**Background**
A large farm-machinery manufacturer wants an electric multi-rotor drone that sprays crops, to sell under its own name. We would supply it under terms renewed every year. Its dealers serve growers whose fields are too wet, steep or small for a tractor sprayer. One or two people drive the drone to the field on a pickup, refill it and change batteries all day.

**Goals**
- Carry 100 kg of liquid, 100 L.
- Full thrust of at least 1.6 times the take-off weight, for gusts.
- One failed rotor drive must not take all lift from any corner.
- Hover for 4 minutes with a full tank on one battery charge, with a fifth left in reserve.
- Spray at least 35 L/min, with droplet size set in flight independently of flow.
- Report the liquid on board within 2 kg.
- See obstacles on all sides, and follow the ground.
- Pack down, set up and change batteries without tools; refuse take-off if an arm isn't locked.

**Constraints**
- 10,000 drones a year.
- Ready to fly, within a 3.6 m square. Packed for the road, within 1.2 x 1.5 m and 1.1 m high.
- At most 90 kg with battery and an empty tank.
- 52 V supply, to suit the manufacturer's field chargers.
- Work in air up to 40 °C, in drifting farm chemicals and dust; washed daily with water jets, IPX6.
- Dealers must be able to change a motor, a motor controller or the whole spraying equipment without soldering.
- The maker has the usual shop and suppliers of its trade: toolmaking, machining, sheet metal, welding, tube work, casting, forging, plastics and rubber, printing, springs, coatings, electronics assembly and final test.

The designer's answer:

**1. What the drone has to lift**

I budget 77 kg for the empty drone, so it takes off at 177 kg and weighs 1,736 N. I design each corner for 804 N: 4 x 804 / 1,736 = 1.85 times the weight. At that thrust, with a full tank, everything aboard feels 3,216 / 177 = 18.2 m/s², which is the load case for battery, tank and booms. With less liquid on board, the flight computer must cap the thrust to match.

**2. Eight rotors on four arms**

Eight single rotors in a ring inside 3.6 m could be only about 1.0 m across, 6.3 m² in all. Four large single rotors have area enough, but a dead motor takes all lift from its corner. I put two rotors back to back on each of four arms. At 1,575 mm they sweep 4 x 1.95 = 7.8 m², and the partner of a dead motor still gives about half the corner's full thrust. With the opposite corner throttled to match, 2 x 402 + 2 x 804 = 2,412 N still exceeds the weight, but some motors then run above their rated torque, so this is for landing only. The front motor axes stand 1,648 mm apart and the rear ones 1,674, and the shafts lean by a few degrees, which leaves about 60 mm between the closest tips and a span of about 3,260 mm.

**3. Motors, current and blades**

Each rotor needs an estimated 15 N m at 1,440 rpm in hover, and 29 N m at 1,940 rpm at full thrust. A direct-drive outrunner of 60 rpm/V, rated 16 N m and 30 at peak, does this without a gearbox. Its constant is 9.55 / 60 = 0.16 N m/A, so the controller must give about 180 A for seconds. Single current shunts would then run over their limit in still air, so each has a like one in parallel, which quarters its heat, and the current reading is scaled to match.

Hover takes 8 x 15 x 151 = 18.1 kW at the shafts, some 21.3 kW or 410 A from the battery at 85% efficiency. The connector carries 500 A steadily and 1,000 A for seconds. All eight motors at full thrust would draw about 1,070 A, so the flight computer must cap the total.

At 160,000 blades a year I choose injection-moulded PA6-GF30 over laid-up carbon. It is far less stiff, so each blade is a closed box of two bonded mouldings. I estimate it free of flutter to 2,400 rpm when hot and moist.

**4. Arms that fold, and can't fly unlocked**

Pull-off arms would make the user unplug heavy leads at every move. I fold each arm sideways about an upright pin, 577 mm inboard of the motors, with slack leads coiled in the tube.

- The outer tube is 56 x 1.5 in 7075-T6. Where it leaves the hinge it bears 804 N x 503 mm / 3,408 mm³ = 119 MPa. The stub has a wall of 2.5; the rear one bears 804 x 927 / 5,381 = 139 MPa at its root. Carbon would save about 1.2 kg over all eight tubes, but aluminium takes reamed dowel holes and the controllers' plug holes simply.
- Fork and tongue are A356, gravity die-cast and treated to T6, since ordinary pressure castings hold gas that blisters in that treatment. I estimate 120 MPa in the lugs against a yield of 185.
- Lift pries the joint open, by an estimated 2.4 kN at the latch. A forged hook holds it behind a hardened cam, which a 68 mm handle turns 20 degrees past dead centre.
- Two switches in series, one at the hook and one at the cam, bar take-off.

**5. An airframe that lifts off its spraying equipment**

Four extruded beams, 25 x 80, and four sawn corner extrusions form the frame. Tank, pumps, booms and landing gear make a second module. Eight M6 screws from above and one electrical connector join the two, so a dealer can change the module whole. Screws are slower than quick latches; I accept that for a workshop job.

**6. A tank that is weighed**

Float or level readings wander as the drone tilts. The tank hangs on four load cells, each good for 100 kg, and hoses and leads are its only other ties. It is rotomoulded HDPE with a 4.5 mm wall: blow moulding would thin the deep lobes that pass under the battery. Closed bosses welded into the wall keep liquid off the threads.

With the rear motors set as close as the front ones, a warm, full tank would bulge to an estimated 17 mm from the rear lower rotors. Aircraft practice keeps at least 25 mm clear of a blade's tip, so the rear stubs are 20 mm longer than that spacing needs. This opens the gap to about 36 mm, less whatever the arms give under load, which must be calculated before release.

**7. Droplets set by speed, flow by pumps**

With pressure nozzles, flow and droplet size change together. Four spinning discs part them: a motor's speed sets the droplets, the pumps set the flow. To throw 10 L/min at 7,000 rpm from a 40 mm radius takes 0.167 kg/s x 733 rad/s x 0.04² m² = 0.2 N m, the disc motor's rating. At 35 L/min in all, its 150 W allow about 7,700 rpm; finer droplets need less flow or a stronger motor.

Two impeller pumps give 20 L/min each. Their rotors run wet inside a plastic can, so the pumps need no shaft seal; the disc motors keep a lip seal. Each pump motor is rated 0.24 N m at 8,000 rpm, 200 W.

The booms fold on the rear legs. A sprung sleeve locks them open and a ball holds them folded.

**8. Power, heat and water**

Fourteen cells give 52 V and 41 Ah. The battery drops between two guides onto its connector, and two hand-pulled pins lock it. Controllers sit in the downwash above and below each arm, in finned castings. They plug into the arm, and the motors plug into them.

Flight computer and payload hub share one gasketed, vented case design. Radar, cameras and lidar sit at the nose, a second radar looks back from the tank, and an altimeter looks down. Hoses carry ear clamps at the pumps, flow meter and legs.

**Making**

- Die-cast A380: motor bases and bells, mounts, cases, leg sockets, boom roots. Drafted, with little beyond fits and threads machined.
- Drawn tube and extrusion, sawn and drilled in jigs: arms, booms, frame. Legs and skids are bent.
- Forged 6061: latch levers and boom knuckles.
- Injection moulded: PA6-GF30 for clamps, guides and covers, PP-GF30 for pump bodies and spray heads, ASA for the nose and hoods.
- Bought: windings and magnets, bearings, cells, sensors, valves, connectors, screws.

**Assembly and service**

1. Build motors and controllers as units; bond and dowel the arms.
2. Screw up the frame; fit guides, socket and computers.
3. Fit stubs, forks and outer arms; pin the folds and set each latch's draw.
4. Fit covers and nose.
5. Weld the tank's bosses, then add load cells, bars, pumps, gear and booms; leak-test.
6. Lower the airframe on, drive eight screws, push in the connector.
7. Fit matched blades, then the battery and its locks.

**Check against the brief**

- 100 kg, 100 L: drawn for both, but the tank's volume isn't shown; it must be taken from the model, and the fill measured.
- Thrust 1.6: 1.85 by calculation, but about 1.77 under the current cap, 1.7 if the empty drone weighs 83 kg, and 1.67 if the air is also at 40 °C. This rests on estimated torque and on 52 V held at 1,000 A, so it isn't shown until measured; if it falls short, battery and connector must carry more.
- One dead drive: met for a drive that stops, as its partner has its own motor and controller; the landing is to be tested. Missed for a controller that fails as a short circuit, since no fuse parts it from the supply that all the arms share. Before release each controller needs its own fuse, proved on the bench to carry the peak current, 1,070 / 8 = 134 A for seconds, and to clear a short before the other drives falter. Its rating, its place on the controller's board and what keeps the other controllers running while the shared supply sags have still to be worked out; the model doesn't have these fuses.
- Hover 4 minutes: 52 x 41 x 0.8 / 21,300 W = 4.8 minutes calculated, 4.6 at 83 kg, about 4.4 in hot air too; to be tested.
- 35 L/min: 40 by rating; to be tested, as are liquid within 2 kg and droplet size, which is independent of flow only up to the disc speed given above.
- Obstacles and ground: sensors fitted; coverage to be tested.
- Folding and battery change without tools: met, by hand levers, sleeves and pins. Take-off bar: switches fitted; to be tested with the flight software.
- Open 3.6 m: met, 3.26 m. Height 1.1 m: met, 975 mm. Folded plan: about 1.14 x 1.38 m, to be measured.
- 90 kg: 77 is the budget, but my piece-by-piece estimate is nearer 83. That leaves 7 kg, so the first drone must be weighed.
- 52 V: met, 14 cells of 3.7 V; the manufacturer must still say whether plug and charge signals suit its field chargers. 10,000 a year, some 40 a working day: the processes suit it, but the number of moulds is to be planned. Exchange without soldering: met, by plugs and screws.
- IPX6, dust, chemicals and 40 °C: to be tested.

Weak spots, which stay open:

- At 83 kg, hover takes 15.5 of the motor's 16 N m. If its windings overheat at that torque in 40 °C air, it needs a longer stator.
- The blades need a whirl test before flight.
- Two hoses bend tightly; they need a wider path or moulded bends.

design.py (build123d, millimetres) builds the pieces and their assembly, and ends with product, the parts list, where each made piece names the folder of its shop programs. Its other words: bodies: what moves as one, the first standing still; joins: how the copies of a body hold; joints: a tree, each at 0 in the pose drawn; stops: copies that meet at the end of a range; followers: pushed along until they touch; springs: their two ends; cables: drawn only; order: each copy with the way it comes from, and how far; show: about six seconds of the product at work; limbs: a latch, tab or flap that bends as part of its piece; yearly: how many are made in a year; spec: the ratings, loads, sizes and flows of such a product; drives: what moves each axis; tools: tool points with their payload; balances: it walks, flies, swims or balances. Part 1 of 6:

FILE: design.py
"""Crop sprayer with four folding arms, eight rotors in coaxial pairs, a liquid tank and four mist atomizers.
The nose points to -y. Every casting and moulding is drawn with its draft, about the axis that it is pulled along."""
import functools
import math
from collections import namedtuple

from build123d import *


# ---- Airframe
MOTOR_DIAGONAL = 2330
MOTOR_XY = MOTOR_DIAGONAL / 2 / math.sqrt(2)
ARM_Z = 704
FRONT_SWEEP, REAR_SWEEP = 43, 49  # of the arms, from the x axis
SEAT_X = 208  # middle of the arm seats
FRONT_REACH, REAR_REACH = ((MOTOR_XY - SEAT_X) / math.cos(math.radians(a)) for a in (FRONT_SWEEP, REAR_SWEEP))
FRONT_SEAT_Y = -MOTOR_XY + FRONT_REACH * math.sin(math.radians(FRONT_SWEEP))
REAR_SEAT_Y = MOTOR_XY - REAR_REACH * math.sin(math.radians(REAR_SWEEP))
REAR_OUT = 20  # the rear motors stand this much beyond the diagonal, on longer stubs: their lower rotors clear a warm, full tank by 36 instead of 17
REAR_REACH += REAR_OUT
BEAM_W, BEAM_H, BEAM_WEB, BEAM_FLANGE = 25, 80, 5, 6  # section
FRAME_TOP, FRAME_BOTTOM = ARM_Z + BEAM_H / 2, ARM_Z - BEAM_H / 2
SIDE_BEAM_X, SIDE_BEAM_SETBACK = 192.5, 58
CROSS_BEAM_END, CROSS_BEAM_SETBACK = 148, 18
FRONT_BEAM_Y, REAR_BEAM_Y = FRONT_SEAT_Y + CROSS_BEAM_SETBACK, REAR_SEAT_Y - CROSS_BEAM_SETBACK
SIDE_BEAM_L = REAR_SEAT_Y - FRONT_SEAT_Y - 2 * SIDE_BEAM_SETBACK
FRAME_MID_Y = (FRONT_SEAT_Y + REAR_SEAT_Y) / 2
WING_L, WING_OUT, WING_IN = 40, 7, 8  # the corners' cheeks on the beams
SLOT_PLAY, SLOT_LEAD = 0.4, 1  # both sections are precision extrusions, within 0.2 across the beam and the slot; the four screws draw the cheeks shut
WING_BOLTS = [(along, z) for along in (10, 30) for z in (-27, 27)]
SEAT_W, SEAT_WALL = 76, 10
CABLE_WAY, NOSE_WAY, NOSE_WAY_X = 22, 14, 85  # bushed holes into the arms and the nose
ROOT_BOLTS = [(x, y) for x in (-28, 28) for y in (-30, 30)]
ROOT_PLATE, ROOT_SPIGOT_D, ROOT_SPIGOT_L, ROOT_L = 9, 63, 22, 32

# ---- Arms; x runs outward from the motor axis or from the fold
TUBE_D, TUBE_WALL, STUB_WALL = 56, 1.5, 2.5  # at full thrust 118 MPa in the outer tube and 139 at the rear stub's root
GLUE = 0.2  # on the diameter of a bonded seat
TUBE_PIN_D, TUBE_PIN_L = 5, 8  # two flush dowels clock and back each bonded seat
ROOT_PIN_Z, ROOT_PIN_TURN, FORK_PIN_X, TONGUE_PIN_X, MOUNT_PIN_X = 22, 22, -100, 40, -96
FOLD_X, FOLD_RANGE = -577, 140  # fold angle
PIN_Y, PIN_D = 38, 10
FOLD_FACE = -16  # where fork and tongue meet
FORK_END, FORK_SEAT = -116, -62
TONGUE_END, TONGUE_SEAT = 74, 14
KNUCKLE_H, KNUCKLE_D, LUG_IN, LUG_OUT = 66, 30, 34.15, 44.9  # all four faces are milled: 0.3 of end play with the bushes' flanges
FACING, FACING_R = 1.4, 1.5  # stock on those faces, and the cutter's corner
PIN_L, PIN_PRESS = 90, 0.04  # the fold's shoulder screw; the dowels' holes are reamed this much under size
LATCH_PIVOT, LATCH_CATCH, LATCH_SPRING_X = (50, -46), (-32, -47), 63
LATCH_H, LATCH_BACK, LATCH_RANGE = 40, -56, 14
LATCH_PARTING, LATCH_THROAT, LATCH_PLATE, LATCH_DRAFT = -59, 10, 6.5, 3  # the back's thickness behind the cam and along the tongue
CAM_R, CAM_THROW, CAM_PAST, CAM_RANGE = 7, 1.4, 20, 102
CAM_HANDLE, HANDLE_REST = (68, 6, 12), 12  # length, width and underside; its angle on the fork
CAM_FACE = LATCH_CATCH[0] - CAM_THROW * math.cos(math.radians(CAM_PAST)) - CAM_R  # where the shut cam bears on the hook's shoe
HOOK_X, HOOK_END, HOOK_TIP, HOOK_LIP, HOOK_R = -41.3, -59, -38.5, 2, 5
SHOE, SHOE_FLANGE, SHOE_PILOT, SHOE_TRAVEL = (8, 3.6), (10, 1.5), (5, 2.6), 0.6  # diameters and lengths
DISC_STACK, HOOK_SCREW = (5.2, 10, 3.18), (12, 8)  # as fitted; 3.75 when free and 3 when flat
LATCH_SENSOR, SENSOR_Y, SENSOR_PAD, HOOK_MAGNET_AT, CAM_MAGNET_X = (5, 12), -36.5, 5, (-46, -13), 22
FRONT_STOWED, REAR_STOWED = FOLD_RANGE, 136  # folded for the road, the rear arms lie outside the front ones
CATCH_STUD, CATCH_STUD_SIZE, CATCH_Z = (-30, 43.5), (6, 12), 45.2  # a leaf on the tongue drops over a stud on the fork and holds the arm folded
CATCH_LEAF, CATCH_T, CATCH_SCREWS, CATCH_SKI = (16, 63), 0.8, [(0, -45), (0, -57)], (7, 9, 35, 3.2)  # width and tail; the ski's start, length, angle and bend radius
CATCH_ROOT, CATCH_LIFT = -38, 7  # where the leaf starts to bend, and by how many degrees it is lifted
CHEEK_Y = 35.5
CONTROLLER_X, CONTROLLER_L, CONTROLLER_W = -202, 136, 70
CONTROLLER_FOOT, CONTROLLER_DECK, CONTROLLER_TOP = 31, 45, 59
CONTROLLER_SCREW_X, CONTROLLER_SCREW_Z = 55, 36.5
COLLAR_X, COLLAR_EAR_Y = 78, 35.5
CONTROLLER_BOARD, CONTROLLER_BOARD_HOLES = (122, 57), [(-52, 0), *[(x, y) for x in (-21, 46) for y in (-24, 24)]]
BOARD_T, POWER_BOARD_T, THERMAL_PAD_T, PAD_GAP, PAD_HOLE = 1.6, 2, 1.5, 1.2, 7  # the pad is squeezed by a fifth
GASKET_T, GASKET_GAP = 3, 2  # closed-cell foam, squeezed by a third
PHASE_SOCKET, PHASE_PLUG_Z, PHASE_X = (26, 10), 38, 56
PIN_SHOULDER, PIN_RELIEF = 3.8, 1.6  # of the controller's contact pins
SIDE_PLATE, SIDE_PLATE_T, PLATE_SCREW_Z = (126, 26), 1, 53
MOUNT_W, MOUNT_H, MOUNT_OPEN, MOUNT_PLATE, MOUNT_PAD = 92, 104, 36, 8, 2
MOUNT_END, MOUNT_SEAT = -114, -48
MOTOR_LEAN, MOTOR_SPLAY = 3, 2  # both motors lean inward, and apart about the arm for yaw
REST_X = -832  # blade rest on the rear stubs

# ---- Motors and rotors; z runs from the mount's face
STATOR_D, STATOR_H, STATOR_Z, STATOR_SEAT = 155, 16, 22, 112
SLOTS, POLES, AIR_GAP = 36, 42, 0.5
YOKE_D, YOKE_Z = 165, (14, 48)
BASE_D, BASE_FLOOR, BASE_PILOT, BASE_VENTS = 164, 3, 40, 48
BASE_SCREWS = [(x, y) for x in (-27, 27) for y in (-27, 27)]
LEAD_HOLE, PHASE_SLOT, PHASE_Z = (-34, 0), (19.6, 8.4), 36.8  # three leads side by side
PHASE_PLUG_D = 6.8  # each lead has a plug of its own, which passes the slots and their grommets beside the other two leads
SHAFT_D, BEARING_D, BEARING_W = 20, 42, 12  # ball bearings 6004 with clearance C3
BEARING_SEAT = BEARING_D - 0.02  # N7, as the aluminium grows 0.02 more than the outer rings when the motor is hot
BEARING_Z = (3, 29)
BEARING_TOP, TOWER_TOP = BEARING_Z[1] + BEARING_W, 45
CLIP_GROOVE = (44.5, 1.85)  # for a DIN 472 circlip
BELL_D, BELL_RIM, BELL_TOP, BELL_PAD = 171, 43, 67, 70.5
SHAFT_HEAD_Z = BELL_TOP - 3
ROTOR_D, PIVOT_X, BLADE_FOLD = 1575, 57.5, 99
BLADE_ROOT_H, BLADE_ROOT_R, BLADE_WASHER_T = 14, 22, 1
BLADE_Z = BELL_PAD + BLADE_WASHER_T + BLADE_ROOT_H / 2
BLADE_PLAY, WAVE_GAP = 0.15, 1.2  # a wave washer, 0.3 thick and 2 high when free, takes up the play and holds the folded blade
CLAMP_Z = BELL_PAD + 2 * BLADE_WASHER_T + BLADE_ROOT_H + BLADE_PLAY
CLAMP_T, PIVOT_L = 5.5, 25
PIVOT_PILOT, PIVOT_NUT_D, PIVOT_NUT_Z = 5, 14, 51  # each bolt's shoulder is piloted and seated in a steel nut
CLAMP_POSTS = [(x, y) for x in (-26.5, 26.5) for y in (-17, 17)]
BLADE_AZIMUTH = 6  # off square to the arm
BLADE_TIP = ROTOR_D / 2 - PIVOT_X
# From the pivot: station, leading edge (y, z), trailing edge (y, z), camber, thickness, height of the edges, upper wall, skin, share of the chord at which the hollow ends
BLADE_ROWS = [(26, 21.5, 0, -21.5, 0, 0, 13.4, 12.4, 3.8, 2.6, 0.885), (48, 22, 0.5, -23, 0, 0.5, 13.4, 11, 3.8, 2.6, 0.885), (72, 24, 2.5, -29, -1, 2, 13.4, 7, 3.6, 2.6, 0.88),
              (100, 28, 6, -45, -6, 4, 13, 3, 2.8, 2.2, 0.85), (140, 32, 9, -78, -23, 6, 12.4, 1.2, 2, 1.8, 0.82), (180, 33, 10, -76, -19, 6, 12, 1.2, 1.8, 1.8, 0.81),
              (260, 31, 10, -67, -13, 5, 11, 1.2, 1.8, 1.8, 0.79), (420, 26, 9.5, -52, -6, 3.5, 9, 1.2, 1.7, 1.7, 0.74), (590, 18, 9, -38, 0.5, 2.2, 6.2, 1.2, 1.6, 1.6, 0.6),
              (700, 11, 9, -30, 4, 1.4, 3.8, 1.2, 1.6, 1.6, 0.5), (BLADE_TIP - 0.5, 2, 8.5, -27, 5, 1, 2.6, 1.2, 1.6, 1.6, 0.5)]
BLADE_STEPS, HOLLOW_STEPS = 32, 28  # even sections along the blade, and those that are hollow
BLADE_NOSE, SKIN_LEDGE, SKIN_GLUE, ROOT_SKIN = 5.2, 3, 0.1, 2.8
SKIN_GATE = 0.8  # a flat on the skin's root keeps the gate's stub off the blade
BLADE_RIBS, BLADE_RIB_T, BLADE_RIB_END = (-9.5, 0, 9.5), 3.6, 112  # webs in the neck

# ---- Nose, mast and battery
COVER_WALL, NOSE_BACK = 2.5, -233
NOSE_POST, DECK_POST, HOOD_POST = 140, 55, 50  # lengths of the covers' spacers
NOSE_TOP = FRAME_TOP + DECK_POST + COVER_WALL
BULKHEAD_Y = FRONT_BEAM_Y - BEAM_W / 2
NOSE_TIP = (0, -412, 725)
NOSE_SCREWS, NOSE_SCREW_Y = [(-58, 674), (58, 674)], BULKHEAD_Y - NOSE_POST - 3
DECK_SCREWS = [(-74, -239), (74, -239)]
CHIN_AT, CHIN_SLOPE, CHIN_H = (0, -322, 623), 8, 36
CHIN_SCREWS = [(-24, -32), (24, -32)]
LIDAR_AT = (-150, -314, 711)
LIDAR_POD_H, LIDAR_SCREWS = 13, [(-22, 0), (22, 0)]
MAST_Y, MAST_D, MAST_SEAM, MAST_TOP = -291, 110, 945, 975
MAST_SCREWS = [(58.5 * math.cos(math.radians(a)), 58.5 * math.sin(math.radians(a))) for a in (55, 125, 270)]
SCANNER_SCREWS, SCANNER_H = [(-14, 0), (14, 0)], 22
MAST_CAMERA_Z = 16
ANTENNA_X, ANTENNA_Y, ANTENNA_Z, ANTENNA_D, ANTENNA_H = 166, -202, 803, 38, 29
SHOULDER_SCREWS, REAR_COVER_SCREWS = [(-90, -224.5), (90, -224.5)], [(-90, REAR_BEAM_Y), (90, REAR_BEAM_Y)]
BATTERY_Y, BATTERY_W, BATTERY_D, BATTERY_Z, BATTERY_H, BATTERY_LID = -85, 330, 170, 534, 262, 25
HANDLE_SCREWS = [(-80, 0), (80, 0)]
GUIDE_X, GUIDE_W, GUIDE_SCREWS = 167, 84, [(-26, 0), (26, 0)]
GUIDE_WAY = (-30, -9)  # between these heights the rear arms' leads pass behind the guide, inboard of the gear's rail
PAYLOAD_SOCKET, PAYLOAD_PLUG_H, PAYLOAD_SOCKET_SCREWS = (40, 24, 26), 24, [(-26, 0), (26, 0)]  # under the front beam: the one place where airframe and payload are wired together
SOCKET_Z, SOCKET_H, SOCKET_D = 688, 42, 38
SOCKET_SCREWS = [(-56, 0), (56, 0)]
PLUG_SCREWS = [(-30, 228), (30, 228)]
BUS_T, BUS_SCREWS, BUS_STUDS = 3, [14, 34], [58, 78]
BOX_L, BOX_W, BOX_H, BOX_EAR, BOX_LID_T = 100, 100, 19, 57, 1.5  # sealed case of the flight computer and of the payload hub; the plugs lie inside it
BOX_BOARD, BOX_BOARD_HOLES = (90, 70), [(x, y) for x in (-40, 40) for y in (-30, 30)]
BOX_BOARD_Z, BOX_WINDOW, BOX_FOOT = 13, (66, 11), BOX_LID_T + GASKET_GAP
BOX_ROOF, CASE_VENT, CASE_VENT_D = 2, (20, 39.5), 6.4  # beside the board
CASE_PAD, CASE_PAD_T, CASE_PAD_AT = (52, 18), 4.5, (0, -13)  # behind the flight board's converters; squeezed by 0.5, it takes their heat to the finned roof
VISION_SCREWS, VISION_POST, VISION, RADIO = [(-66, 730), (66, 730)], 40, (116, 66, 20), (70, 44, 14)  # in the nose
RADIO_SCREWS = [(-41, 0), (41, 0)]
WHIP_X, WHIP_D, WHIP_L = 110, 9, 84  # the radio's antennas, under the front beam
PLUNGER_PIN, PLUNGER_REACH, PLUNGER_TRAVEL = 8, 21, 9  # the battery's locks
POWER_BUTTON = (120, 0)  # on the battery's lid

# ---- Landing gear; each side is flat, and leans in by SPLAY
SKID_X, SKID_Z, SPLAY = 361, 20, 13
LEG_D, SKID_D, BAR_D, GEAR_WALL = 35, 32, 30, 2
FRONT_FOOT_Y, REAR_FOOT_Y, FOOT_RAKE = -305, 387, 20
FRONT_RAKE, REAR_RAKE, FRONT_KNEE_H, REAR_KNEE_H = 11.6, 33.7, 80, 89
LEG_BEND_R, SKID_BEND_R = 80, 72
SKID_OVER, SKID_RISE, SKID_FLAT, SKID_RAMP = 26, 66, 330, 38
RAIL_X, RAIL_W, RAIL_T, RAIL_ENDS = 215, 70, 8, (-254, 74)
RAIL_BOLTS = [-62, -44, 44, 62]
SOCKET_TOP = FRAME_BOTTOM - RAIL_T
LEG_SOCKET_L, LEG_SOCKET_STOP = 95, 28
LEG_SOCKET_BOLTS = [(-19, -18), (-19, 18), (4, -25.5), (4, 25.5)]
FRONT_BAR_Z, REAR_BAR_Z = 395, 310
CLAMP_GAP = 0.4  # each half of a clamp stands this far off its tube's axis
SADDLE_X, SADDLE_H = 122, 19
SADDLE_SCREWS = [(x, y) for x in (-19, 19) for y in (-22, 22)]
LAMP_DROP, LAMP_TILT, LAMP_BOARD = 56, 25, (76, 34)

# ---- Tank and pumps
TANK_EDGE, TANK_PARTING = 12, 445
TANK_WALL, TANK_TOP, TANK_BACK, KEEL_STEP, TANK_DRAFT = 4.5, 805, 556, 1, 0.03
TANK_FRONT_SLOPE, TANK_REAR_SLOPE, KEEL_SLOPE = 14, 55, 3
BOSS_FLANGE, BOSS_D, BOSS_DEPTH, INSERT_FLANGE = 20, 12, 16, 2
CELL_BOSS_FLANGE, CELL_BOSS_D, CELL_BOSS_SPIGOT = 62, 50, 4  # one wide boss carries the four inserts of a load cell
CRADLE, CRADLE_T = (100, 80), 4.5  # the cradles spread three quarters of the load over the wall
LOAD_CELL, CELL_SEAT, CELL_SCREWS = (52, 56, 10), 4.5, [(x, y) for x in (-12, 12) for y in (-12, 12)]  # the tank hangs on four of these and touches nothing else
LOBE_TIP = -263.4  # where the lobes' upper slope would meet the parting
MOUTH_Y, MOUTH_D, MOUTH_TOP, MOUTH_BORE, NECK_WALL = 315, 150, TANK_TOP + 21, 133, 5.4
SUMP_Z, HUB_AT = 170, (0, -130, 335)
PUMP_Y, PUMP_Z, OUTLET_D = 192, 134, 28
VOLUTE_FACE, GUARD_X, GUARD_T = 68, 71, 4
PUMP_SCREWS = [(x, y) for x in (-23, 23) for y in (-23, 23)]
GUARD_SCREWS = [(56, -44), (56, -66)]
LEVEL_SENSORS, SUMP_FRONT, SUMP_SLOPE = [(-15, 0), (15, 0)], (0, 62, 220), 11
REAR_SADDLE_X = 72  # with the flow meter between them
REAR_RADAR, RADAR_DROP, RADAR_FLANGE, RADAR_SCREWS = (70, 44, 20), 44, 3, [(-16, 31), (16, 31)]  # on the tank's back, below the parting, so that tank and gear are out of its field of 45 degrees each way

# ---- Booms; x runs outward from the fold
BOOM_PIN, BOOM_SWEEP, BOOM_FOLD, BOOM_STOWED = (346, 276, REAR_BAR_Z), 31, 118, 116
DETENT_AT, DETENT, DETENT_BALL, DETENT_STROKE, DETENT_SEAT = (-16.5, -9.5), (12, 22), 8, 2.5, 5.5  # a sprung ball in the knuckle's tongue holds the folded boom with 1.5 N m
BOOM_D, BOOM_WALL, BOOM_TUBE = 22, 1.5, (62, 474)
BOOM_TONGUE, BOOM_NOSE, BOOM_NOSE_D, BOOM_SHOULDER = 24, 45, 43.6, 55
SLEEVE_TRAVEL, BOOM_COLLAR_X = 14, 112
HEAD_SPAN = 1834  # between the outer discs
DISC_D, DISC_Z = 80, -83
OUTER_TILT, INNER_TILT = 7, 18
OUTER_HEAD = ((HEAD_SPAN / 2 - BOOM_PIN[0]) / math.cos(math.radians(BOOM_SWEEP)) + DISC_Z * math.sin(math.radians(OUTER_TILT)), -25)
INNER_HEAD = (334, -106)
OUTER_VALVE, INNER_VALVE = (544, -20, 0), (278, -62, -66)  # x, z, tilt
BRACKET_T = 18
BRACKET_KEY_D, OUTER_KEY_X, INNER_KEY_X = 5.2, 450, 282  # a peg in each half of a bracket enters a cross hole in the boom
OUTER_SCREWS, INNER_SCREWS = [(452, -20), (520, -8), (568, -8), (626, -5)], [(286, -24), (299, -72), (327, -62)]
HEAD_SCREWS = [(34 * math.cos(math.radians(a)), 34 * math.sin(math.radians(a))) for a in (0, 120, 240)]
HEAD_FLOOR, HEAD_MOTOR_SCREWS, HEAD_BARB_Z = -48, [(0, -24), (0, 24)], -58
HOSE_CLIP_X = 171

INSIDE_R, SHUT_OFF = 1.3, 3.2  # mouldings: the radius between two walls, which is half a wall, and the lean of faces along which the mould's steel shuts
GATE_LAND = (9, 1.5)  # width and height of the flat on a sloping rim against which the gate is cut off
PITCH = {2.5: 0.45, 3: 0.5, 4: 0.7, 5: 0.8, 6: 1, 8: 1.25, 12: 1.5}
X, Y, Z = Vector(1, 0, 0), Vector(0, 1, 0), Vector(0, 0, 1)


# ======== Sketches and features that many pieces share
def sin(degrees):
    return math.sin(math.radians(degrees))


def cos(degrees):
    return math.cos(math.radians(degrees))


def tan(degrees):
    return math.tan(math.radians(degrees))


def outline(*points, r=0):
    """A face in XY through corners (x, y) or (x, y, radius); r rounds those that have no radius of their own."""
    spots, ends = [Vector(p[0], p[1]) for p in points], []
    for k, p in enumerate(points):
        at, radius = spots[k], p[2] if len(p) > 2 else r
        back, on = (spots[k - 1] - at).normalized(), (spots[(k + 1) % len(spots)] - at).normalized()
        half = back.get_angle(on) / 2
        ends.append((at + back * (radius / tan(half)), at + (back + on).normalized() * (radius / sin(half) - radius), at + on * (radius / tan(half))) if radius else (at, None, at))
    edges = []
    for (start, middle, end), following in zip(ends, ends[1:] + ends[:1]):
        if middle is not None:
            edges.append(Edge.make_three_point_arc(start, middle, end))
        if (following[0] - end).length > 1e-6:
            edges.append(Edge.make_line(end, following[0]))
    face = Face(Wire(edges))
    return face if face.normal_at().Z > 0 else outline(*points[::-1], r=r)


def rectangle(w, h, r=0, at=(0, 0)):
    return outline(*[(at[0] + i * w / 2, at[1] + j * h / 2) for i, j in ((-1, -1), (1, -1), (1, 1), (-1, 1))], r=r)


def profile(*points, r=0):
    """Half a section (radius, z), to be revolved about Z."""
    return Plane.XZ * outline(*points, r=r)


def mirrored(*points):
    """The corners of a figure that is symmetric about the y axis, from those on its right."""
    return [*points, *[(-p[0], *p[1:]) for p in points[::-1] if p[0]]]


def inset(points, by):
    """The corners of a polygon, counter-clockwise, with every side moved inward."""
    spots, moved = [Vector(p[0], p[1]) for p in points], []
    for k, at in enumerate(spots):
        a, b = Z.cross((at - spots[k - 1]).normalized()), Z.cross((spots[(k + 1) % len(spots)] - at).normalized())
        moved.append(tuple(at + (a + b) * (by / (1 + a.dot(b))))[:2])
    return moved


def prism(face, z0, z1, draft=1.0):
    """The face at z0, drawn to z1 and narrowing by the draft."""
    solid = Solid.extrude_taper(face, Z * abs(z1 - z0), draft) if draft else Solid.extrude(face, Z * abs(z1 - z0))
    return Pos(0, 0, z0) * (solid if z1 > z0 else solid.mirror(Plane.XY))


def both_ways(face, height, draft=1.0):
    """A prism that is drafted up and down from a parting at z = 0."""
    return prism(face, 0, height / 2, draft).fuse(prism(face, 0, -height / 2, draft))


def peg(d, z0, z1, at=(0, 0), draft=0.0):
    """A cylinder of diameter d at z0 that narrows toward z1 by the draft."""
    plane, high = Plane((*at, z0), x_dir=X, z_dir=Z * (z1 - z0)), abs(z1 - z0)
    return Solid.make_cone(d / 2, d / 2 - high * tan(draft), high, plane) if draft else Solid.make_cylinder(d / 2, high, plane)


def slab(x0, x1, y0, y1, z0, z1):
    return Solid.make_box(x1 - x0, y1 - y0, z1 - z0, Plane((x0, y0, z0)))


def rod(d, start, end):
    way = Vector(end) - Vector(start)
    return Solid.make_cylinder(d / 2, way.length, Plane(start, z_dir=way))


def turned(*points, r=0):
    return Solid.revolve(profile(*points, r=r), 360, Axis.Z)


def terraced(points, steps, r=0):
    """A faceted body over a polygon: steps are (z, inset)."""
    return Solid.make_loft([Pos(0, 0, z) * outline(*inset(points, by), r=r).outer_wire() for z, by in steps], ruled=True)


def faceted(facets, wall=0.0):
    """The convex body behind flat facets (outward normal, a point), each with its twin across x = 0."""
    solid = slab(-700, 700, -700, 700, -100, 1200)
    for normal, point in facets:
        for side in (1, -1) if normal[0] else (1,):
            way = Vector(side * normal[0], *normal[1:]).normalized()
            solid = solid.split(Plane(Vector(side * point[0], *point[1:]) - way * wall, z_dir=way), Keep.BOTTOM)
    return solid


def grown(core, radius):
    """A convex body with every face moved out, and its edges and corners round."""
    with BuildPart() as body:
        add(core)
        offset(amount=radius, kind=Kind.ARC)
    return body.part.solid()


def eased(room, mouth, radius=INSIDE_R):
    """A room with all its corners round, but for those in its open side at z = mouth."""
    solid = room.solid()
    faces = lambda edge: [face for face in solid.faces() if edge in face.edges()]
    kinked = lambda edge, a, b: a.normal_at(edge @ 0.5).get_angle(b.normal_at(edge @ 0.5)) > 5
    return solid.fillet(radius, [edge for edge in solid.edges() if abs((edge @ 0.5).Z - mouth) > 1e-4 and len(pair := faces(edge)) == 2 and kinked(edge, *pair)])


def gate_land(rim, turn):
    return Rot(0, 0, turn) * slab(rim - 1, rim, -GATE_LAND[0] / 2, GATE_LAND[0] / 2, 0, GATE_LAND[1])


def pocket(face, mouth, floor, draft=1.0):
    return eased(prism(face, mouth, floor, draft), mouth)


def cut(*tools):
    add(list(tools), mode=Mode.SUBTRACT)


Drilled = namedtuple("Drilled", "at along d depth thread reamed sunk", defaults=(0, False, 0))  # thread: its length, in a tapped hole of size d; sunk: countersink


def drill(holes):
    """Drilled, reamed and tapped holes, each with the drill's point."""
    for hole in holes:
        core = (hole.d - PITCH[hole.d] if hole.thread else hole.d) / 2
        thread = [(hole.d / 2, 0), (hole.d / 2, hole.thread), (core, hole.thread)] if hole.thread else [(hole.sunk / 2, 0), (core, hole.sunk / 2 - core)] if hole.sunk else [(core, 0)]
        cut(Plane(hole.at, z_dir=hole.along) * turned((0, 0), *thread, (core, hole.depth), (0, hole.depth + core / tan(59))))


def tapped(at, along, d, length):
    return Drilled(at, along, d, length + 3 * PITCH[d], length)


def tube(d, wall, length, holes=()):
    with BuildPart() as part:
        with BuildSketch():
            Circle(d / 2)
            Circle(d / 2 - wall, mode=Mode.SUBTRACT)
        extrude(amount=length)
        drill(holes)
    return part.part


def ring(bore, d, height):
    return tube(d, (d - bore) / 2, height)


def saddle(d, start, end):
    """The upper half of a sleeve that lies in XY, with drafted ends."""
    a, b = Vector(*start), Vector(*end)
    plane = Plane((a + b) / 2, x_dir=b - a, z_dir=Z)
    return rod(d, a, b) & plane * prism(rectangle((b - a).length, 2 * d), CLAMP_GAP, d, 1.5)


def bare_board(size, holes, pegs=(), thick=BOARD_T):
    with BuildPart() as board:
        extrude(rectangle(*size, 3), thick)
        cut(*[peg(3.2, 0, thick, at) for at in holes], *[peg(3, 0, thick, at) for at in pegs])
    return board.part


# ======== Motor: a direct-drive outrunner, 60 rpm/V
def make_motor_base(machined=True):
    """Die-cast dish with the bearing tower, the stator's seat and a ring of air inlets."""
    rim, top = BASE_D / 2, STATOR_Z + STATOR_H
    with BuildPart() as base:
        revolve(profile((18, -2), (BASE_PILOT / 2, -2), (BASE_PILOT / 2, 0), (rim - 7, 0), (rim, 9), (rim, 11), (rim - 1.8, 11), (rim - 2, 9.6), (rim - 8, BASE_FLOOR),
                        (58.4, BASE_FLOOR, 1), (58, STATOR_Z + 0.5), (56.8, STATOR_Z + 0.5), (56.5, top), (54, top), (53.3, BASE_FLOOR, 1),
                        (26, BASE_FLOOR, 1), (25.2, TOWER_TOP), (20.6, TOWER_TOP), (20.1, BASE_FLOOR + 0.5), (18, BASE_FLOOR + 0.5)), Axis.Z)
        with PolarLocations(40, 8, 22.5):  # ribs
            add(prism(rectangle(31, 2.6), 2, 24))
        with PolarLocations(rim - 4.2, BASE_VENTS):
            cut(Rot(0, 0, 20) * prism(rectangle(4, 5.7), 12, -1, 2))
        cut(*[peg(5.5, -1, 4, at) for at in BASE_SCREWS], prism(rectangle(*PHASE_SLOT[::-1], 2, LEAD_HOLE), 4, -1, 0))
        if machined:
            cut(peg(BEARING_SEAT, BEARING_Z[0], TOWER_TOP), peg(CLIP_GROOVE[0], BEARING_TOP, BEARING_TOP + CLIP_GROOVE[1]))
            cut(turned((20, TOWER_TOP - 1.5), (22, TOWER_TOP + 0.5), (20, TOWER_TOP + 0.5)))
            cut(turned((STATOR_SEAT / 2, STATOR_Z), (60, STATOR_Z), (60, top), (STATOR_SEAT / 2 - 0.5, top), (STATOR_SEAT / 2, top - 0.5)))
    return base.part


def make_stator():
    bore, tip = (STATOR_SEAT + 0.1) / 2, STATOR_D / 2
    with BuildPart() as stator:
        with BuildSketch(Plane.XY.offset(STATOR_Z)):
            Circle(bore + 4.5)
            with PolarLocations(0, SLOTS):
                add(outline((bore + 4, -2.6), (tip - 2, -2.6), (tip - 2, -5.4), (tip - 0.2, -5.4), (tip - 0.2, 5.4), (tip - 2, 5.4), (tip - 2, 2.6), (bore + 4, 2.6)))
            Circle(bore, mode=Mode.SUBTRACT)
        extrude(amount=STATOR_H)
        with PolarLocations(0, SLOTS):  # coils
            add(slab(bore + 5.5, tip - 2.5, -4.8, 4.8, STATOR_Z - 5, STATOR_Z + STATOR_H + 5))
    return stator.part


def make_magnet_ring():
    inner = STATOR_D / 2 + AIR_GAP
    with BuildPart() as magnets:
        add(Pos(0, 0, YOKE_Z[0]) * ring(YOKE_D - 4, YOKE_D, YOKE_Z[1] - YOKE_Z[0]))
        with PolarLocations(0, POLES):
            add(slab(inner, inner + 3, -5, 5, STATOR_Z - 1, STATOR_Z + STATOR_H + 1))
    return magnets.part


def bell_windows():
    """The two rows of fan outlets that one of the four slides forms."""
    return [Plane.YZ * prism(rectangle(15, 6.4, at=(18.4 * (k - 2.5), z)), BELL_D / 2 + 1, 55, 0.7) - peg(158, 0, 80) for k in range(6) for z in (52.4, 60.8)]


BELL_HOLES = [Drilled((x, 0, BELL_PAD), -Z, PIVOT_NUT_D, BELL_PAD - PIVOT_NUT_Z + 2, reamed=True) for x in (-PIVOT_X, PIVOT_X)] + [tapped((*at, BELL_TOP), -Z, 5, 17) for at in CLAMP_POSTS]


def make_motor_bell(machined=True):
    """Die-cast rotor cup; its vanes draw air through the windings and throw it out of the windows."""
    rim = BELL_D / 2
    with BuildPart() as bell:
        revolve(profile((9.3, BEARING_TOP), (12.8, BEARING_TOP), (13, 47), (15, 49), (15.4, BELL_TOP - 2.5, 1), (rim - 4.2, BELL_TOP - 2.5), (rim - 3.8, YOKE_Z[1] - 0.5),
                        (rim - 3.6, BELL_RIM), (rim, BELL_RIM), (rim - 0.5, BELL_TOP, 1.5), (13.4, BELL_TOP), (13.2, SHAFT_HEAD_Z), (9.65, SHAFT_HEAD_Z)), Axis.Z)
        with PolarLocations(46, 6):  # vanes
            add(prism(rectangle(65, 2.6), BELL_TOP - 2, 52))
        for x in (-PIVOT_X, PIVOT_X):
            add([peg(41, BELL_TOP - 1, BELL_PAD, (x, 0), 5), peg(22.6, BELL_TOP - 1, PIVOT_NUT_Z, (x, 0), 1.5)])
            cut(peg(PIVOT_NUT_D - 0.5, BELL_PAD, PIVOT_NUT_Z - 1, (x, 0), 0.6))
        for at in CLAMP_POSTS:
            add(peg(11, BELL_TOP - 1, 53, at, 1.5))
            cut(peg(3.7, BELL_TOP, 52, at, 0.6))
        with PolarLocations(math.hypot(*BASE_SCREWS[0]), 2, 90):  # a straight key reaches each of the motor's screws through these as the bell is turned
            cut(peg(9, BELL_TOP, BELL_TOP - 3, draft=2))
        windows = bell_windows()
        cut(*[Rot(0, 0, 90 * k) * window for k in range(4) for window in windows])
        if machined:
            cut(peg(SHAFT_D, 0, SHAFT_HEAD_Z), turned((78, BELL_RIM), (YOKE_D / 2 + 0.55, BELL_RIM), (YOKE_D / 2 + 0.05, BELL_RIM + 0.5), (YOKE_D / 2 + 0.05, YOKE_Z[1]), (78, YOKE_Z[1])))
            drill(BELL_HOLES)
    return bell.part


SHAFT_FOOT, SHAFT_BORE, SHAFT_PRESS = -1, 12, 0.06
SHAFT_GROOVE = (BEARING_Z[0] - 1.3, BEARING_Z[0])  # for a DIN 471 circlip


def make_motor_shaft():
    r = SHAFT_D / 2
    with BuildPart() as shaft:
        revolve(profile((SHAFT_BORE / 2, SHAFT_FOOT), (r - 0.8, SHAFT_FOOT), (r, SHAFT_FOOT + 0.8), (r, SHAFT_GROOVE[0]), (r - 0.5, SHAFT_GROOVE[0]), (r - 0.5, SHAFT_GROOVE[1]), (r, SHAFT_GROOVE[1]),
                        (r, BEARING_TOP + 1), (r + SHAFT_PRESS / 2, BEARING_TOP + 2), (r + SHAFT_PRESS / 2, SHAFT_HEAD_Z), (12.5, SHAFT_HEAD_Z), (12.5, BELL_TOP), (SHAFT_BORE / 2, BELL_TOP)), Axis.Z)
    return shaft.part


SPACER, SPACER_FLANGE = (20.5, 25.5, BEARING_Z[1] - BEARING_Z[0] - BEARING_W), (BEARING_D - 1, 2)  # bore, diameter and length; diameter and thickness


def make_bearing_spacer():
    """Stands between the inner rings, so that an anvil under the lower one backs both as the shaft is pressed in, and no force crosses the balls. Its flange centres it in the tower until then."""
    bore, d, length = SPACER
    with BuildPart() as sleeve:
        add([peg(d, 0, length), peg(SPACER_FLANGE[0], (length - SPACER_FLANGE[1]) / 2, (length + SPACER_FLANGE[1]) / 2)])
        cut(peg(bore, 0, length))
    return sleeve.part


CLAMP_HOLES = [Drilled((x, 0, BELL_PAD + PIVOT_L), -Z, PIN_D + 0.05, 12, reamed=True) for x in (-PIVOT_X, PIVOT_X)]


def make_blade_clamp(machined=True):
    """Bridges both blade roots; its posts are the stops of the folded blades."""
    end = PIVOT_X + BLADE_ROOT_R
    with BuildPart() as clamp:
        add(prism(outline(*mirrored((36, -26, 12), (end, -20, 17), (end, 20, 17), (36, 26, 12))), CLAMP_Z, CLAMP_Z + CLAMP_T, 3))
        cut(prism(rectangle(30, 30, 8), CLAMP_Z + CLAMP_T, CLAMP_Z + 2.5, 5))
        for x in (-PIVOT_X, PIVOT_X):
            add(peg(22, CLAMP_Z + 1, BELL_PAD + PIVOT_L, (x, 0), 10))
            cut(peg(9.2, BELL_PAD + PIVOT_L, CLAMP_Z, (x, 0), 1), peg(21, CLAMP_Z, CLAMP_Z - BLADE_PLAY + WAVE_GAP, (x, 0)))
        for at in CLAMP_POSTS:
            add(peg(11.6, CLAMP_Z + 1, BELL_TOP, at, 1))
            cut(peg(5.8, CLAMP_Z + CLAMP_T, BELL_TOP, at, 0.6))
        if machined:
            drill(CLAMP_HOLES)
    return clamp.part


# ======== Blade; a closed shell of two bonded mouldings in filled nylon
# The closed section (J = 12700, 6700 and 2500 mm4 at stations 275, 420 and 565) is free of flutter to 2700 rpm when moist, and to 2400 when hot as well; full thrust takes 1940.
# The neck rises, so that the blade's pull of 4.3 kN relieves its lift: 19 MPa there in hover, 30 at full thrust. Blades are weighed into matched pairs.
def blade_rows():
    """The rows at even steps, on curves that never overshoot them."""
    rates = [[(v - u) / (b[0] - a[0]) for u, v in zip(a, b)] for a, b in zip(BLADE_ROWS, BLADE_ROWS[1:])]
    slopes = [rates[0], *([2 * p * q / (p + q) if p * q > 0 else 0 for p, q in zip(a, b)] for a, b in zip(rates, rates[1:])), rates[-1]]
    first, last, rows = BLADE_ROWS[0][0], BLADE_ROWS[-1][0], []
    for i in range(BLADE_STEPS):
        x = first + (last - first) * i / (BLADE_STEPS - 1)
        k = max(k for k in range(len(rates)) if BLADE_ROWS[k][0] <= x)
        h = BLADE_ROWS[k + 1][0] - BLADE_ROWS[k][0]
        t = (x - BLADE_ROWS[k][0]) / h
        rows.append([(1 + 2 * t) * (1 - t) ** 2 * a + t * (1 - t) ** 2 * h * p + t * t * (3 - 2 * t) * b + t * t * (t - 1) * h * q for a, b, p, q in zip(BLADE_ROWS[k], BLADE_ROWS[k + 1], slopes[k], slopes[k + 1])])
    return rows


CHORD_STEPS = (0, 0.015, 0.05, 0.12, 0.25, 0.45, 0.7, 1)


def blade_point(row, u, side, inward=0.0):
    """At that share of the chord, on the upper (1) or lower (-1) face or so far inside it; the thickness runs as in a four-digit NACA section."""
    x, front_y, front_z, back_y, back_z, camber, thickness, land = row[:8]
    full = 3.44 * (math.sqrt(u + 0.01) - 0.1) - 1.51 * u - 3.516 * u ** 2 + 2.843 * u ** 3 - 0.93 * u ** 4
    return Vector(x, front_y + (back_y - front_y) * u, front_z + (back_z - front_z) * u + camber * 4 * u * (1 - u) + side * ((land + (thickness - land) * full) / 2 - inward))


def blade_band(row, front, back, upper, lower):
    """The section between two shares of the chord and two faces (side, inward); its edges lean in by 1 degree toward the top."""
    lean = lambda u: (blade_point(row, u, *upper).Z - blade_point(row, u, *lower).Z) * tan(1) / (row[1] - row[3])
    top, bottom = ([blade_point(row, a + (b - a) * step, *face) for step in CHORD_STEPS] for a, b, face in ((front + lean(front), back - lean(back), upper), (front, back, lower)))
    steps = [math.sqrt(step + 0.02) for step in CHORD_STEPS]
    return Face(Wire([Edge.make_spline(top, parameters=steps), Edge.make_line(top[-1], bottom[-1]), Edge.make_spline(bottom, parameters=steps), Edge.make_line(bottom[0], top[0])]))


def hollow_span(row, more=0.0):
    """The shares of the chord between which the blade is hollow, widened by so many millimetres."""
    chord = row[1] - row[3]
    return (BLADE_NOSE - more) / chord, row[10] + more / chord


def root_outline(by=0.0):
    r = BLADE_ROOT_R - by
    return outline((-r, -r, r - 2.6), (BLADE_ROWS[0][0] + 2, -r), (BLADE_ROWS[0][0] + 2, r), (-r, r, r - 2.6))


@functools.cache
def make_left_blade():
    """Turns anticlockwise, seen from above. Root, nose, upper wall and trailing edge are one moulding, rebated for the skin."""
    half, rows = BLADE_ROOT_H / 2, blade_rows()
    ribs = [prism(rectangle(BLADE_RIB_END + 30, BLADE_RIB_T + 0.3, at=(BLADE_RIB_END / 2 - 15, y)), 14, -14, 0.6) for y in BLADE_RIBS]
    hollow = Solid.make_loft([blade_band(row, *hollow_span(row), (1, row[8]), (-1, -1)).outer_wire() for row in rows[:HOLLOW_STEPS]])
    with BuildPart() as blade:
        add(prism(root_outline(), -half, half))
        loft([blade_band(row, 0, 1, (1,), (-1,)) for row in rows])
        cut(hollow.cut(*ribs), prism(root_outline(BLADE_NOSE), -half, half - 3.8).cut(peg(19, half, -half - 1, draft=1), *ribs))
        loft([blade_band(row, *hollow_span(row, SKIN_LEDGE), (-1, row[9] + SKIN_GLUE), (-1, -2)) for row in rows[:HOLLOW_STEPS + 1]], mode=Mode.SUBTRACT)
        cut(prism(root_outline(BLADE_NOSE - SKIN_LEDGE), -half, ROOT_SKIN + SKIN_GLUE - half), peg(12, -half, half))
    return blade.part


def make_right_blade():
    return mirror(make_left_blade(), Plane.XZ)


SKIN_ROOT_X = BLADE_NOSE - SKIN_LEDGE + 0.25 - BLADE_ROOT_R


@functools.cache
def make_left_blade_skin():
    """Closes the blade's underside from the pivot outward, and so carries its pull and twist into the bush."""
    half, rows = BLADE_ROOT_H / 2, blade_rows()[:HOLLOW_STEPS + 1]
    with BuildPart() as skin:
        add(prism(root_outline(BLADE_NOSE - SKIN_LEDGE + 0.25), -half, ROOT_SKIN - half) & slab(-99, rows[0][0] + 1.8, -99, 99, -99, 99))
        loft([blade_band(row, *hollow_span(row, SKIN_LEDGE - 0.25), (-1, row[9]), (-1,)) for row in rows])
        cut(peg(12, -half, half), slab(rows[-1][0] - 0.3, BLADE_TIP, -99, 99, -99, 99), slab(-99, SKIN_ROOT_X + SKIN_GATE, -99, 99, -99, 99))
    return skin.part


def make_right_blade_skin():
    return mirror(make_left_blade_skin(), Plane.XZ)


PIVOT_SEAT = BELL_PAD - PIVOT_PILOT - PIVOT_NUT_Z
PIVOT_NUT_HOLES = [Drilled((0, 0, -2.5), Z, 8, PIVOT_SEAT + 6, PIVOT_SEAT + 5)]


def pivot_nut_section(bore):
    r, pilot, top = PIVOT_NUT_D / 2 + 0.03, PIN_D / 2 + 0.02, PIVOT_SEAT + PIVOT_PILOT - 0.2
    return [(bore, -2.5), (9, -2.5), (9, 0), (r, 0), (r, top - 0.6), (r - 0.6, top), (pilot + 0.3, top), (pilot, top - 0.3), (pilot, PIVOT_SEAT), (bore, PIVOT_SEAT)]


def make_pivot_nut():
    """Knurled, and pressed into the bell from inside; its flange takes the blade's lift."""
    with BuildPart() as nut:
        revolve(profile(*pivot_nut_section(4)), Axis.Z)
    return nut.part


BLADE_WASHER = (10.5, 38)


def make_blade_washer():
    return ring(*BLADE_WASHER, BLADE_WASHER_T)


def socket_bore(mouth, floor):
    """The bored seat of an arm tube along x, with its lead-in."""
    r, way = (TUBE_D + GLUE) / 2, math.copysign(1, floor - mouth)
    return Plane.YZ * turned((0, mouth), (r + 0.6, mouth), (r, mouth + 0.6 * way), (r, floor), (0, floor))


def pin_holes(places, d, depth):
    """One hole for each dowel; a place's z points out of the tube."""
    return [Drilled((at * Pos(0, 0, 1)).position, -Plane(at).z_dir, d, depth + 1, reamed=True) for at in places]


def across_tube(x, turn, radius):
    """Two places on opposite sides of an arm, turned so far from the level."""
    return [Rot(turn + half, 0, 0) * Pos(x, radius, 0) * Rot(-90, 0, 0) for half in (0, 180)]


ROOT_PINS = [Plane.YZ.location.inverse() * at for at in across_tube(ROOT_PIN_Z, ROOT_PIN_TURN, 32.4)]
FORK_PINS, TONGUE_PINS, MOUNT_PINS = across_tube(FORK_PIN_X, 0, 32.3), across_tube(TONGUE_PIN_X, 90, 32.6), across_tube(MOUNT_PIN_X, 0, 31.7)
ROOT_HOLES = pin_holes(ROOT_PINS, TUBE_PIN_D - PIN_PRESS, TUBE_PIN_L)

def make_root_flange(machined=True):
    """Along z, from the corner's seat."""
    floor = 3 - ROOT_SPIGOT_L
    with BuildPart() as flange:
        add(prism(rectangle(SEAT_W - 2, BEAM_H - 2, 8), 0, ROOT_PLATE, 2))
        revolve(profile((0, -ROOT_SPIGOT_L), (ROOT_SPIGOT_D / 2 - 1, -ROOT_SPIGOT_L), (ROOT_SPIGOT_D / 2 - 0.35, 1 - ROOT_SPIGOT_L), (ROOT_SPIGOT_D / 2, 0), (33.5, 0), (33.5, ROOT_PLATE), (31.5, ROOT_L, 1), (0, ROOT_L)), Axis.Z)
        with PolarLocations(0, 4):
            add(Plane.XZ * Pos(0, 0, -2) * prism(outline((31, 5), (36.5, 5), (35.5, 20), (31, 29)), 0, 4, 0) & prism(rectangle(80, 4), 0, ROOT_L))
        cut(peg(55.2, ROOT_L, floor + 0.5, draft=0.7), peg(48, -ROOT_SPIGOT_L, floor + 1), *[peg(7, 12, 0, at, 1) for at in ROOT_BOLTS])
        if machined:
            cut(Plane.YZ.location.inverse() * socket_bore(ROOT_L, floor))
            drill(ROOT_HOLES)
    return flange.part


FRONT_STUB_L, REAR_STUB_L = (reach + FOLD_X + FORK_SEAT + ROOT_SPIGOT_L - 3 for reach in (FRONT_REACH, REAR_REACH))
ARM_TUBE_L = MOUNT_SEAT - FOLD_X - TONGUE_SEAT
POWER_HOLE_X, POWER_HOLE_D = CONTROLLER_X - 32, 21
DOUBLER_D, DOUBLER_BORE, DOUBLER_L, DOUBLER_SCARF = TUBE_D - 2 * TUBE_WALL - GLUE, 48, 80, 6


def tube_pin_holes(*pairs):
    """In a tube along z: for each pair of dowels its distance from the tube's end and its turn."""
    return pin_holes([Plane.YZ.location.inverse() * at for x, turn in pairs for at in across_tube(x, turn, TUBE_D / 2)], TUBE_PIN_D + 0.05, 5)


def stub_holes(length):
    return tube_pin_holes((ROOT_PIN_Z + ROOT_SPIGOT_L - 3, ROOT_PIN_TURN), (length + FORK_PIN_X - FORK_SEAT, 0))


ARM_TUBE_HOLES = ([Drilled((0, TUBE_D / 2, POWER_HOLE_X - FOLD_X - TONGUE_SEAT), -Y, POWER_HOLE_D, TUBE_D + 2)]  # for the controllers' sockets
                  + tube_pin_holes((TONGUE_PIN_X - TONGUE_SEAT, 90), (ARM_TUBE_L + MOUNT_PIN_X - MOUNT_SEAT, 0)))


def make_front_stub():
    return tube(TUBE_D, STUB_WALL, FRONT_STUB_L, stub_holes(FRONT_STUB_L))


def make_rear_stub():
    return tube(TUBE_D, STUB_WALL, REAR_STUB_L, stub_holes(REAR_STUB_L))


def make_arm_tube():
    return tube(TUBE_D, TUBE_WALL, ARM_TUBE_L, ARM_TUBE_HOLES)


DOUBLER_HOLES = [Drilled((0, DOUBLER_D / 2, 0), -Y, POWER_HOLE_D, DOUBLER_D + 2)]


def make_tube_doubler():
    """Bonded into the outer tube round the sockets' holes, which clock it while the glue sets. Their edges bear 92 MPa at full thrust and 46 in hover."""
    r, bore, end = DOUBLER_D / 2, DOUBLER_BORE / 2, DOUBLER_L / 2
    with BuildPart() as doubler:
        revolve(profile((bore, -end), (r, -end), (r, end - DOUBLER_SCARF), (r - 0.6, end), (bore, end)), Axis.Z)
        drill(DOUBLER_HOLES)
    return doubler.part


def lug_pair(plan, side):
    """Two lugs, above and below: their plan, cut by their side view."""
    lug = prism(plan, 0, 60, 0) & Plane.XZ * prism(side, -80, 80, 0)
    return [lug, lug.mirror(Plane.XY)]


CAM_SHUT = Location(LATCH_CATCH, 180 - HANDLE_REST)
HOOK_MAGNET = Location((HOOK_MAGNET_AT[0], HOOK_TIP - 0.2, HOOK_MAGNET_AT[1]), (90, 0, 0))
CAM_MAGNET = Location((CAM_MAGNET_X, -CAM_HANDLE[1] / 2, CAM_HANDLE[2] + 4), (-90, 0, 0))
LATCH_SENSORS = [Location((at.position.X, SENSOR_Y, at.position.Z), (90, 0, 0)) for at in (HOOK_MAGNET, CAM_SHUT * CAM_MAGNET)]  # one sees the hook down, the other the cam shut
FORK_HOLES = [Drilled((0, PIN_Y, PIN_L / 2), -Z, PIN_D + 0.05, PIN_L + 3, reamed=True), Drilled((*LATCH_CATCH, 30), -Z, 8 - PIN_PRESS, 62, reamed=True),
              Drilled((*CATCH_STUD, CATCH_Z), -Z, CATCH_STUD_SIZE[0] - PIN_PRESS, 13, reamed=True), *[Drilled(at.position, Y, LATCH_SENSOR[0], 14.5) for at in LATCH_SENSORS],
              *pin_holes(FORK_PINS, TUBE_PIN_D - PIN_PRESS, TUBE_PIN_L)]


def make_hinge_fork(machined=True):
    """Bonded to the stub. The slanted edge of its lugs stops the folded arm.
    Fork and tongue are A356-T6, which yields at 185 MPa: full thrust, 440 N m, gives 120 in the lugs' roots and 112 at the edge of the tongue's bore."""
    stop = [(s * cos(FOLD_RANGE) + (PIN_Y - CHEEK_Y + 0.55) * sin(FOLD_RANGE), PIN_Y + s * sin(FOLD_RANGE) - (PIN_Y - CHEEK_Y + 0.55) * cos(FOLD_RANGE)) for s in (17.2, 23.4)]
    lug = outline((-36, 9), (FOLD_FACE, 8), (FOLD_FACE, 16), (14.5, 24, 12), (14.5, 51, 12), stop[0], (FOLD_FACE, stop[1][1]), (-34, 50, 10), (-50, 30))
    roots = [(FOLD_FACE, [(6, 30), (30, 17), (42, LUG_IN + 0.6), (34, LUG_OUT - 0.5), (7, LUG_OUT - 0.5)]), (-42, [(7, 29), (29, 17.6), (38, LUG_IN), (30, LUG_OUT - 1.6), (8, LUG_OUT - 1.6)]),
             (-92, [(9, 26), (21, 19), (23, 21), (16, 27), (10, 30)])]
    root = Solid.make_loft([Plane.YZ.offset(x) * outline(*corners).outer_wire() for x, corners in roots], ruled=True)
    with BuildPart() as fork:
        add(Plane.YZ * turned((0, FORK_END), (31.5, FORK_END, 1), (34, -72), (36.5, -44, 20), (37, FOLD_FACE), (0, FOLD_FACE)))
        add(lug_pair(lug, outline((-51, LUG_IN + 0.45), (FOLD_FACE, LUG_IN), (FOLD_FACE, LUG_IN - FACING), (15, LUG_IN - FACING + 0.35), (15, LUG_OUT + FACING - 0.35), (FOLD_FACE, LUG_OUT + FACING),
                                  (FOLD_FACE, LUG_OUT), (-36, LUG_OUT - 0.35), (-51, LUG_IN + 4.6))))
        add([root, root.mirror(Plane.XY)])  # each lug's root runs out into the barrel
        add(lug_pair(outline((FOLD_FACE, -20), (FOLD_FACE, -58), (-42, -56, 8), (-58, -18)),
                     outline((FOLD_FACE, LATCH_H / 2 + 0.6), (FOLD_FACE, 28), (-60, 27.4), (-60, LATCH_H / 2 + 1.2))))
        for x, _, z in (at.position for at in LATCH_SENSORS):  # a flat pad for each sensor runs out to the fold's face, so that its drill starts square
            low, high = sorted((z - math.copysign(SENSOR_PAD, z), math.copysign(LATCH_H / 2 + 2.5, z)))
            add(Plane.YZ * prism(outline((SENSOR_Y + 0.2, low), (-24, low), (-24, high), (SENSOR_Y + 0.2, high)), FOLD_FACE, x - SENSOR_PAD))
        cut(Plane.YZ * turned((0, FORK_END), (27, FORK_END), (26, FORK_SEAT - 1.1), (24, FORK_SEAT - 1.1), (24, FORK_SEAT + 2.4), (28.6, FORK_SEAT + 3.4), (31, -44), (31.5, FOLD_FACE), (0, FOLD_FACE)))
        if machined:
            cut(socket_bore(FORK_END, FORK_SEAT))
            cut(Plane.XZ * prism(rectangle(40, 2 * LUG_IN, FACING_R, (FOLD_FACE + 20, 0)), 0, -70, 0), *[slab(FOLD_FACE, 20, 0, 70, z, z + 5) for z in (LUG_OUT, -LUG_OUT - 5)])
            drill(FORK_HOLES)
    return fork.part


CATCH_R, CATCH_MIDDLE = math.hypot(CATCH_STUD[0], CATCH_STUD[1] - PIN_Y), (FRONT_STOWED + REAR_STOWED) / 2
CATCH_SEAT = Pos(0, PIN_Y, CATCH_Z) * Rot(0, 0, math.degrees(math.atan2(CATCH_STUD[1] - PIN_Y, CATCH_STUD[0])) - CATCH_MIDDLE) * Pos(CATCH_R, 0, 0)
CATCH_POSTS = [(CATCH_SEAT * Pos(*at)).position for at in CATCH_SCREWS]
TONGUE_HOLES = [Drilled((0, PIN_Y, KNUCKLE_H / 2), -Z, 12, KNUCKLE_H + 3, reamed=True), Drilled((*LATCH_PIVOT, 30), -Z, 6 - PIN_PRESS, 62, reamed=True),
                *[tapped(at, -Z, 4, 8.5) for at in CATCH_POSTS], *pin_holes(TONGUE_PINS, TUBE_PIN_D - PIN_PRESS, TUBE_PIN_L)]
EAR_START, EAR_END = 19, LATCH_PIVOT[0] + 9


def latch_gap():
    """The room between the tongue's two latch ears; it narrows as the lever does."""
    return Plane.XZ * prism(rectangle(EAR_END - EAR_START + 8, LATCH_H + 1.2, at=((EAR_START + EAR_END) / 2 - 1, 0)), -LATCH_PARTING, CHEEK_Y, LATCH_DRAFT)


def make_hinge_tongue(machined=True):
    """Bonded to the outer tube; it carries the pin's bushes, the latch and the catch for the folded arm."""
    x, y = LATCH_PIVOT
    with BuildPart() as tongue:
        add(Plane.YZ * turned((0, FOLD_FACE), (35.4, FOLD_FACE), (35.4, FOLD_FACE + 2.5), (32.2, FOLD_FACE + 4), (32.6, TONGUE_SEAT), (32.6, TONGUE_END), (0, TONGUE_END)))
        add([peg(KNUCKLE_D, 0, way * (KNUCKLE_H / 2 + FACING), (0, PIN_Y), 1) for way in (1, -1)])
        add(both_ways(outline((-14.6, 22), (14, 22), (40, CHEEK_Y - 5), (40, CHEEK_Y - 0.1), (30, CHEEK_Y - 0.1), (9, 47), (-14.6, 36)), KNUCKLE_H - 1))  # ties the pin's boss to barrel, cheek and flange
        for side in (1, -1):  # cheeks
            add(both_ways(rectangle(TONGUE_END - 22, 5, at=((TONGUE_END + 14) / 2, side * (CHEEK_Y - 2.5))), 2 * LUG_OUT - 3))
        add(both_ways(rectangle(7, 2 * CHEEK_Y, 2, at=(TONGUE_END - 3.5, 0)), 92))
        add(both_ways(outline((EAR_START, -33), (EAR_START, -CHEEK_Y - 1), (x - 5, y - 7.5, 6), (x + 7.5, y - 7.5, 6), (EAR_END, -33)), 56))  # each ear runs out along the hook's pull
        add([both_ways(rectangle(5, 22, at=(at, -21)), 56) for at in (EAR_START + 3, x)])  # ribs from the ears to the barrel
        add([peg(10, 25, CATCH_Z, tuple(at)[:2], 1.5) for at in CATCH_POSTS])
        cut(latch_gap(), Plane.XZ * peg(8.6, CHEEK_Y + 1, CHEEK_Y - 2, (LATCH_SPRING_X, 0)))
        cut(Plane.YZ * turned((0, FOLD_FACE), (28.9, FOLD_FACE), (28.6, TONGUE_SEAT - 2.8), (24, TONGUE_SEAT - 2.2), (24, TONGUE_SEAT + 1.1), (26, TONGUE_SEAT + 1.1), (27, TONGUE_END), (0, TONGUE_END)))
        cut(*[peg(10, way * 40, 0, (0, PIN_Y), 1) for way in (1, -1)])
        if machined:
            cut(socket_bore(TONGUE_END, TONGUE_SEAT), *[peg(KNUCKLE_D + 1, way * KNUCKLE_H / 2, way * 40, (0, PIN_Y)) for way in (1, -1)])
            drill(TONGUE_HOLES)
    return tongue.part


CATCH_HOLE, CATCH_SLOT = CATCH_STUD_SIZE[0] + 0.4, (4.5, 1.5)  # the slots' width and half their travel, which sets the leaf for a front or a rear arm


def make_fold_catch():
    """A spring leaf; its ski rides up over the fork's stud, and 20 N on the ski free the arm again. The stud pulls along it: 260 N at a tilt of 10 degrees."""
    (width, tail), (start, length, angle, radius) = CATCH_LEAF, CATCH_SKI
    corner = start + (radius + CATCH_T / 2) * tan(angle / 2)
    reach = length + corner - start
    with BuildPart() as leaf:
        with BuildSketch(Plane.YZ):
            with BuildLine():
                FilletPolyline((-tail, CATCH_T / 2), (corner, CATCH_T / 2), (corner + reach * cos(angle), CATCH_T / 2 + reach * sin(angle)), radius=radius + CATCH_T / 2)
            trace(line_width=CATCH_T)
        extrude(amount=width / 2, both=True)
        with BuildSketch():
            Circle(CATCH_HOLE / 2)
            with Locations(*CATCH_SCREWS):
                SlotCenterToCenter(2 * CATCH_SLOT[1], CATCH_SLOT[0], 90)
        extrude(amount=CATCH_T, mode=Mode.SUBTRACT)
    return leaf.part


SHOE_AT = Location((CAM_FACE, LATCH_CATCH[1] + CAM_THROW * sin(CAM_PAST), 0), (0, -90, 0))  # z runs into the hook
STACK_SEAT = SHOE[1] + SHOE_FLANGE[1]
SHOE_BORE = CAM_FACE - SHOE[1] + SHOE_TRAVEL - HOOK_END - 0.15  # its drill's point keeps the shoe in while the cam is open
LEVER_HOLES = [Drilled((*LATCH_PIVOT, LATCH_H / 2), -Z, 6.1, LATCH_H + 3, reamed=True), Drilled((HOOK_END, SHOE_AT.position.Y, 0), X, HOOK_SCREW[0], SHOE_BORE, SHOE_BORE - 2.5),
               Drilled((HOOK_END + SHOE_BORE, SHOE_AT.position.Y, 0), X, SHOE[0] + 0.2, 6), Drilled((HOOK_MAGNET_AT[0], HOOK_TIP, HOOK_MAGNET_AT[1]), -Y, 3.1, 3.4)]
HEEL_X, HEEL_Y, THROAT_END = 26, -CHEEK_Y - 0.02, -33


def hook_throat():
    """The milled face of the hook, from its lip down to the back: corners, and the radius of the arc that leads to each, if there is one."""
    lip_y, rise = HOOK_TIP - 3, math.sqrt(HOOK_R ** 2 - (HOOK_R - HOOK_LIP) ** 2)
    return [(HOOK_X + HOOK_LIP, HOOK_TIP + 1, 0), (HOOK_X + HOOK_LIP, lip_y, 0), (HOOK_X, lip_y - rise, HOOK_R), (HOOK_X, LATCH_BACK + HOOK_R, 0), (HOOK_X + HOOK_R, LATCH_BACK, HOOK_R), (THROAT_END, LATCH_BACK, 0)]
